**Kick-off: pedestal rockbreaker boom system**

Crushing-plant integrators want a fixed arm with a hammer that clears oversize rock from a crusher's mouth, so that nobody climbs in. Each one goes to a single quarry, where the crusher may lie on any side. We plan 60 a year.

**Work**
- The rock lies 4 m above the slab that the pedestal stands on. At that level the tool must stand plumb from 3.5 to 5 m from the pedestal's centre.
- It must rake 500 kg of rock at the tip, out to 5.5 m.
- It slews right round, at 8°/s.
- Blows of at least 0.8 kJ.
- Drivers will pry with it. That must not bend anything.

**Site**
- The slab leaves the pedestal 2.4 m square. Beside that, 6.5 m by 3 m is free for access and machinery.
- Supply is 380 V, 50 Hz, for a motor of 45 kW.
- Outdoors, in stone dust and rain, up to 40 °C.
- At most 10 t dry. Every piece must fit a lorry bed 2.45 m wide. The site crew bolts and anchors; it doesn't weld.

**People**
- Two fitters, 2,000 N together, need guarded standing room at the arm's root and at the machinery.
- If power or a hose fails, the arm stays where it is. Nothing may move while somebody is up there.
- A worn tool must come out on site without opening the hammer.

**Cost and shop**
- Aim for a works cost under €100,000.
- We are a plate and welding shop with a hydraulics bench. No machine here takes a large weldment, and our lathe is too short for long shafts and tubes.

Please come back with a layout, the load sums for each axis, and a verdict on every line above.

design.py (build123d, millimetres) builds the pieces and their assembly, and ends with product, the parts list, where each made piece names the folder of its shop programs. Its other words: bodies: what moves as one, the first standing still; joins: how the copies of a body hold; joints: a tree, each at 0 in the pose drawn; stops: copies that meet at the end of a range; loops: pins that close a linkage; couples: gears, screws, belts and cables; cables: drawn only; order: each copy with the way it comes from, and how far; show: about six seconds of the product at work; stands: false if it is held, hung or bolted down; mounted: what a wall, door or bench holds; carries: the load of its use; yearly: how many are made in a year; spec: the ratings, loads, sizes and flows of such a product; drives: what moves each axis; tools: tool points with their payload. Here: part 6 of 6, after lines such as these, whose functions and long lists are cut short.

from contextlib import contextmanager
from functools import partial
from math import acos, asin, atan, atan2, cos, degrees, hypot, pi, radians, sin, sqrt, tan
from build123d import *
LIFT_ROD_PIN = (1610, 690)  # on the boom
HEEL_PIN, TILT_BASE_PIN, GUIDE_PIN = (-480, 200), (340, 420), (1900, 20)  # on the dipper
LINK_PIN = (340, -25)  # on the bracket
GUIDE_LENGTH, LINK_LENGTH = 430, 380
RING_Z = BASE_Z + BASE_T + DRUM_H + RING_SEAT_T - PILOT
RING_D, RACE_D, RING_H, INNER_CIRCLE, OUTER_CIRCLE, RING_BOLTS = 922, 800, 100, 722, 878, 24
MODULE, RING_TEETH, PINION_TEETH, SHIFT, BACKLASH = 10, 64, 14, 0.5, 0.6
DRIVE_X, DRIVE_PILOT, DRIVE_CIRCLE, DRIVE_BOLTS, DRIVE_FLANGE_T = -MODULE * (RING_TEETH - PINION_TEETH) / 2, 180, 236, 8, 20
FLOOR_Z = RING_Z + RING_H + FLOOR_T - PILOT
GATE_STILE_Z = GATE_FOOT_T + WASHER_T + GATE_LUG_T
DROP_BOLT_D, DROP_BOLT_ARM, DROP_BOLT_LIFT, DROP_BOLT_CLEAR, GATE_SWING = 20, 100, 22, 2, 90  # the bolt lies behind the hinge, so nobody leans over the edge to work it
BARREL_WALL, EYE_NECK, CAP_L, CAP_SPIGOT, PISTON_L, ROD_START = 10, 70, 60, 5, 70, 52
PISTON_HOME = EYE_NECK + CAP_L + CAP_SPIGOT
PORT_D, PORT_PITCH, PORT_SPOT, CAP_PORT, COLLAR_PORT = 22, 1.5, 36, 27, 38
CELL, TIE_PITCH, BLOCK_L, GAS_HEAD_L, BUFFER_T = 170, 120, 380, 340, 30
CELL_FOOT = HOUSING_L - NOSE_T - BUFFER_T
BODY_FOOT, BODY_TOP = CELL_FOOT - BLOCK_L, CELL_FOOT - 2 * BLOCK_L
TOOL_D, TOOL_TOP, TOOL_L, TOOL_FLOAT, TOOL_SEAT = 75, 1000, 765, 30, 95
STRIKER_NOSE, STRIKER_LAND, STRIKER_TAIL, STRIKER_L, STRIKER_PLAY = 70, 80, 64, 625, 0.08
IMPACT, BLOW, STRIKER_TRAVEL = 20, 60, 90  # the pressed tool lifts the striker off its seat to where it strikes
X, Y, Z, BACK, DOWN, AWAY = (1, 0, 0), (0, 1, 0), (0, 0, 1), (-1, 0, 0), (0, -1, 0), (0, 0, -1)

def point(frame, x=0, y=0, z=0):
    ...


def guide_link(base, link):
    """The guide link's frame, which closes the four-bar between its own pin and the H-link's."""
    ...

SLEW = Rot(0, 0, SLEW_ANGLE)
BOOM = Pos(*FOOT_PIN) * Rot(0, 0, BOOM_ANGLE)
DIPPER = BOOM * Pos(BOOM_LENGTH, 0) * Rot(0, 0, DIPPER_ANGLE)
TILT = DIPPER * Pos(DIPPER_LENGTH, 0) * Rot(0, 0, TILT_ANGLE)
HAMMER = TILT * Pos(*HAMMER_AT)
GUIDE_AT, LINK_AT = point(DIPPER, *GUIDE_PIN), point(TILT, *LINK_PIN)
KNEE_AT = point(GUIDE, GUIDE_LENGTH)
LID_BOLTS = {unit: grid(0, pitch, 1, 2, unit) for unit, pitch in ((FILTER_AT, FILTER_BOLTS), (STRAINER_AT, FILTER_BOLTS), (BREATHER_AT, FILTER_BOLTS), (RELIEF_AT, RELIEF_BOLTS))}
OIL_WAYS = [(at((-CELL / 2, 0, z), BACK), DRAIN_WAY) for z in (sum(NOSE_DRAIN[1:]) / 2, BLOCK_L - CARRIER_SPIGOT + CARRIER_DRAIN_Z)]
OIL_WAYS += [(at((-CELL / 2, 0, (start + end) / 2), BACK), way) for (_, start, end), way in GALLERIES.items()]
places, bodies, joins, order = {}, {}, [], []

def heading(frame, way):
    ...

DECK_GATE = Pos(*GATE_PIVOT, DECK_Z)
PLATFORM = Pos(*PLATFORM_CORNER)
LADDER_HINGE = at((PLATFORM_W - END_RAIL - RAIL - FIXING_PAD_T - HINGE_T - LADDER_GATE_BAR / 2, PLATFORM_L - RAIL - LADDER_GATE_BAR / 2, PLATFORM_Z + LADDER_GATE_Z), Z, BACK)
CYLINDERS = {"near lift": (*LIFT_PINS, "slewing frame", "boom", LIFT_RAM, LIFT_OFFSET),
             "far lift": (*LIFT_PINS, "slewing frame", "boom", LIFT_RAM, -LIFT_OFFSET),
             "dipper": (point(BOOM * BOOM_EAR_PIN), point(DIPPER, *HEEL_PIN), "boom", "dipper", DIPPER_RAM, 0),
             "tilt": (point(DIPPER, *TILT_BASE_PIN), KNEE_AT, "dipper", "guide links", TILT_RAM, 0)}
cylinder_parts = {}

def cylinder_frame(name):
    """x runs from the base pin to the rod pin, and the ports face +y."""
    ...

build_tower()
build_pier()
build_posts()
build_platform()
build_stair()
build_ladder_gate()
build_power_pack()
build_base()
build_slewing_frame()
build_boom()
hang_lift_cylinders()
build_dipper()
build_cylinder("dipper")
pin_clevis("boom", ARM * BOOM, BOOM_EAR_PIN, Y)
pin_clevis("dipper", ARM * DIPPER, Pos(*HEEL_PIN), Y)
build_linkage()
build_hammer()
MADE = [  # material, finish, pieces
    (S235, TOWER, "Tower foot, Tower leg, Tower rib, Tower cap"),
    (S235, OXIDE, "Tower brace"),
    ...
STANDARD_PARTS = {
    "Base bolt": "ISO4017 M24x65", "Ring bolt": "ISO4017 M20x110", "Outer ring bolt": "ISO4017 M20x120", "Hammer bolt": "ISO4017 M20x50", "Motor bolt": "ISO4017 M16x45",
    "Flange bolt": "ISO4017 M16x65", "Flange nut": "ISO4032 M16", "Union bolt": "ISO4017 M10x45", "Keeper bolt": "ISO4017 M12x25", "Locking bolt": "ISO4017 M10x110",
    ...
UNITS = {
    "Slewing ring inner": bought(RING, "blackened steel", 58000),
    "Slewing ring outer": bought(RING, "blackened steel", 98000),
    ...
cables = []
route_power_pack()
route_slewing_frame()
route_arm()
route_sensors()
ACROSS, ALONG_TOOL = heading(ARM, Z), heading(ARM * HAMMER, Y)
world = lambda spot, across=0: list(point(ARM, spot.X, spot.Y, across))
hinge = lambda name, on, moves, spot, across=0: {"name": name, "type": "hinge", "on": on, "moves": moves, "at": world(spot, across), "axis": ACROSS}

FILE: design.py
joints = [
    {"name": "slew", "type": "hinge", "on": "tower", "moves": "slewing frame", "at": [0, 0, RING_Z + RING_H / 2], "axis": Z, "range": [-180, 180]},
    {"name": "pinion", "type": "hinge", "on": "slewing frame", "moves": "pinion", "at": list(point(SLEW, DRIVE_X, 0, FLOOR_Z)), "axis": Z},
    hinge("boom", "slewing frame", "boom", point(BOOM)),  # the lift cylinders turn it from -69 to 37
    hinge("dipper", "boom", "dipper", point(DIPPER)),  # its cylinder turns it from -59 to 48
    hinge("tilt", "dipper", "hammer", point(TILT)),  # its cylinder turns it from -52 to 96
    hinge("guide links", "dipper", "guide links", GUIDE_AT),
    hinge("H-link", "hammer", "H-link", LINK_AT),
    {"name": "blow", "type": "slide", "on": "hammer", "moves": "striker", "at": world(point(HAMMER, 0, -BODY_FOOT)), "axis": ALONG_TOOL, "range": [0, STRIKER_TRAVEL]},
    {"name": "tool", "type": "slide", "on": "hammer", "moves": "tool", "at": world(point(HAMMER, 0, -CELL_FOOT)), "axis": ALONG_TOOL, "range": [0, TOOL_FLOAT], "holds_by": "load",
     "after": {"blow": IMPACT}},
    {"name": "deck gate", "type": "hinge", "on": "tower", "moves": "deck gate", "at": list(point(DECK_GATE, z=GATE_STILE_Z)), "axis": Z, "range": [-GATE_SWING, 0], "lifts_off": True,
     "after": {"drop bolt": DROP_BOLT_LIFT}},
    {"name": "drop bolt", "type": "slide", "on": "deck gate", "moves": "drop bolt", "at": list(point(DECK_GATE, DROP_BOLT_ARM, 0, GATE_STILE_Z)), "axis": Z, "range": [0, DROP_BOLT_LIFT], "holds_by": "hand"},
    {"name": "ladder gate", "type": "hinge", "on": "tower", "moves": "ladder gate", "at": list(point(PLATFORM * LADDER_HINGE)), "axis": Z, "range": [0, GATE_SWING], "holds_by": "hand"},
]
loops = [{"between": ["H-link", "guide links"], "at": world(KNEE_AT), "axis": ACROSS}]
stops = [{"joint": "blow", "at": 0, "between": ["Striker-1", "Hammer body-1"]}, {"joint": "blow", "at": STRIKER_TRAVEL, "between": ["Striker-1", "Seal carrier-1"]},
         {"joint": "tool", "at": 0, "between": ["Moil point-1", "Retaining pin-1"]}, {"joint": "tool", "at": TOOL_FLOAT, "between": ["Moil point-1", "Thrust bush-1"]},
         {"joint": "drop bolt", "at": 0, "between": ["Drop bolt collar-1", "Gate lug-1"]}, {"joint": "drop bolt", "at": DROP_BOLT_LIFT, "between": ["Drop bolt collar-2", "Gate lug-2"]}]
OVER_THE_EDGE = {"drop bolt": DROP_BOLT_LIFT, "deck gate": -GATE_SWING, "slew": 90, "dipper rod": -400}  # the boom goes right down only through the deck's open gate
for name, (base, end, on, pushes, ram, across) in CYLINDERS.items():
    out = (end - base).length - ram.closed
    joints.append(hinge(f"{name} barrel", on, f"{name} barrel", base, across))
    joints.append({"name": f"{name} rod", "type": "slide", "on": f"{name} barrel", "moves": f"{name} rod", "at": list(point(cylinder_frame(name), ram.head)),
                   "axis": heading(cylinder_frame(name), X), "range": [round(-out, 2), round(ram.stroke - out, 2)], **({"after": OVER_THE_EDGE} if across else {})})
    loops.append({"between": [f"{name} rod", pushes], "at": world(end, across), "axis": ACROSS})
port = lambda name, x, y: list(point(cylinder_frame(name), x, y))
flows = [{"of": "oil", "bar": 250, "in": port(name, EYE_NECK + CAP_PORT, 25), "out": port(name, PISTON_HOME + 20, 0), "bore": 12} for name in CYLINDERS]
top_way = OIL_WAYS[-1][0].position.Z - BODY_FOOT
flows.append({"of": "oil", "bar": 160, "in": world(point(HAMMER, 5 - CELL / 2, top_way)), "out": world(point(HAMMER, STRIKER_TAIL / 2 + 4, top_way)), "bore": 8})


def pose(slew, boom, dipper, tilt):
    """The drives' values for these turns of the four axes, in degrees from the pose as drawn."""
    swung = lambda frame, angle, pin: point(frame * Rot(0, 0, angle), *pin)
    ends = {"near lift": swung(BOOM, boom, LIFT_ROD_PIN), "far lift": swung(BOOM, boom, LIFT_ROD_PIN), "dipper": swung(DIPPER, dipper, HEEL_PIN),
            "tilt": point(guide_link(GUIDE_AT, swung(TILT, tilt, LINK_PIN)), GUIDE_LENGTH)}
    return {"slew": slew, **{f"{name} rod": round((ends[name] - base).length - (end - base).length, 2) for name, (base, end, *_) in CYLINDERS.items()}}


product = {
    "name": "Pedestal rockbreaker boom system",
    "yearly": 60,
    "pieces": {**{name: {"folder": name.lower().removeprefix("grey ").removeprefix("black ").replace(" ", "_").replace("-", "_"), "material": material, "finish": finish} for material, finish, names in MADE for name in names.split(", ")},
               **{name: {"bought": size} for name, size in STANDARD_PARTS.items()}, **UNITS},
    "bodies": bodies,
    "joins": joins,
    "joints": joints,
    "loops": loops,
    "stops": stops,
    "couples": [{"follows": "pinion", "drive": "slew", "ratio": -RING_TEETH / PINION_TEETH, "between": ["Slew pinion-1", "Slewing ring inner-1"]}],
    # Rated at 20 MPa, peak at the relief's 25: the lift cylinders' push, and the others' pull, which is their weaker way (they push 162 and 108 kN at most). Holding valves are their brakes.
    # The slew's peak is at its crossover reliefs' 15 MPa: 382 N m at the motor, times 73.1, at 86%
    "drives": [
        {"joint": "slew", "by": ["Slew drive-1", "Slew pinion-1"], "rated": 19000, "peak": 24000, "speed": 8, "brake": True},
        *[{"joint": f"{name} rod", "by": cylinder_parts[name], "rated": rated, "peak": peak, "speed": speed, "brake": True}
          for name, rated, peak, speed in (("near lift", 127000, 159000, 70), ("far lift", 127000, 159000, 70), ("dipper", 113000, 141000, 130), ("tilt", 70000, 88000, 130))],
        {"joint": "blow", "by": ["Hammer body-1", "Striker-1"], "rated": 15000, "peak": 18000, "speed": 10000},
    ],
    "tools": [{"on": "Moil point-1", "at": world(point(HAMMER, 0, -TOOL_TOP - TOOL_L)), "payload_kg": 500}],  # rock raked at the tip; the hammer is drawn
    "cables": cables,  # hoses too; the fittings at their ends are drawn only on the tubes
    "order": order,
    "stands": False,
    "mounted": [name for name in bodies["tower"] if name.startswith(("Tower foot", "Platform sole", "Stair sole"))],  # by anchor bolts
    "show": [
        {"move": pose(-70, 10, 35, -33), "seconds": 1.5},
        {"move": pose(-115, -22, 15, 19), "seconds": 1.5},
        {"move": {**pose(-115, -23, 15, 19), "tool": TOOL_FLOAT, "blow": IMPACT}, "seconds": 0.3},
        *[{"move": {"blow": stroke}, "seconds": 0.12} for stroke in (IMPACT + BLOW, IMPACT) * 4],
        {"move": {**pose(-115, -15, -25, 40), "tool": 0, "blow": 0}, "seconds": 1},
        {"move": pose(0, 0, 0, 0), "seconds": 1.5},
    ],
    "carries": [{"on": ["Deck plate-1"], "newtons": 2000}, {"on": ["Platform plate-3"], "newtons": 2000}],  # two fitters
    "spec": {"grams": 8900000,  # an estimate: arm 2.9 t, tower 3 t, platform 2.1 t, power pack 0.9 t
             "volts": 380, "watts": 45000, "flows": flows, "loads": [{"in": barrel, "bar": 250} for barrel, _ in cylinder_parts.values()]},
}
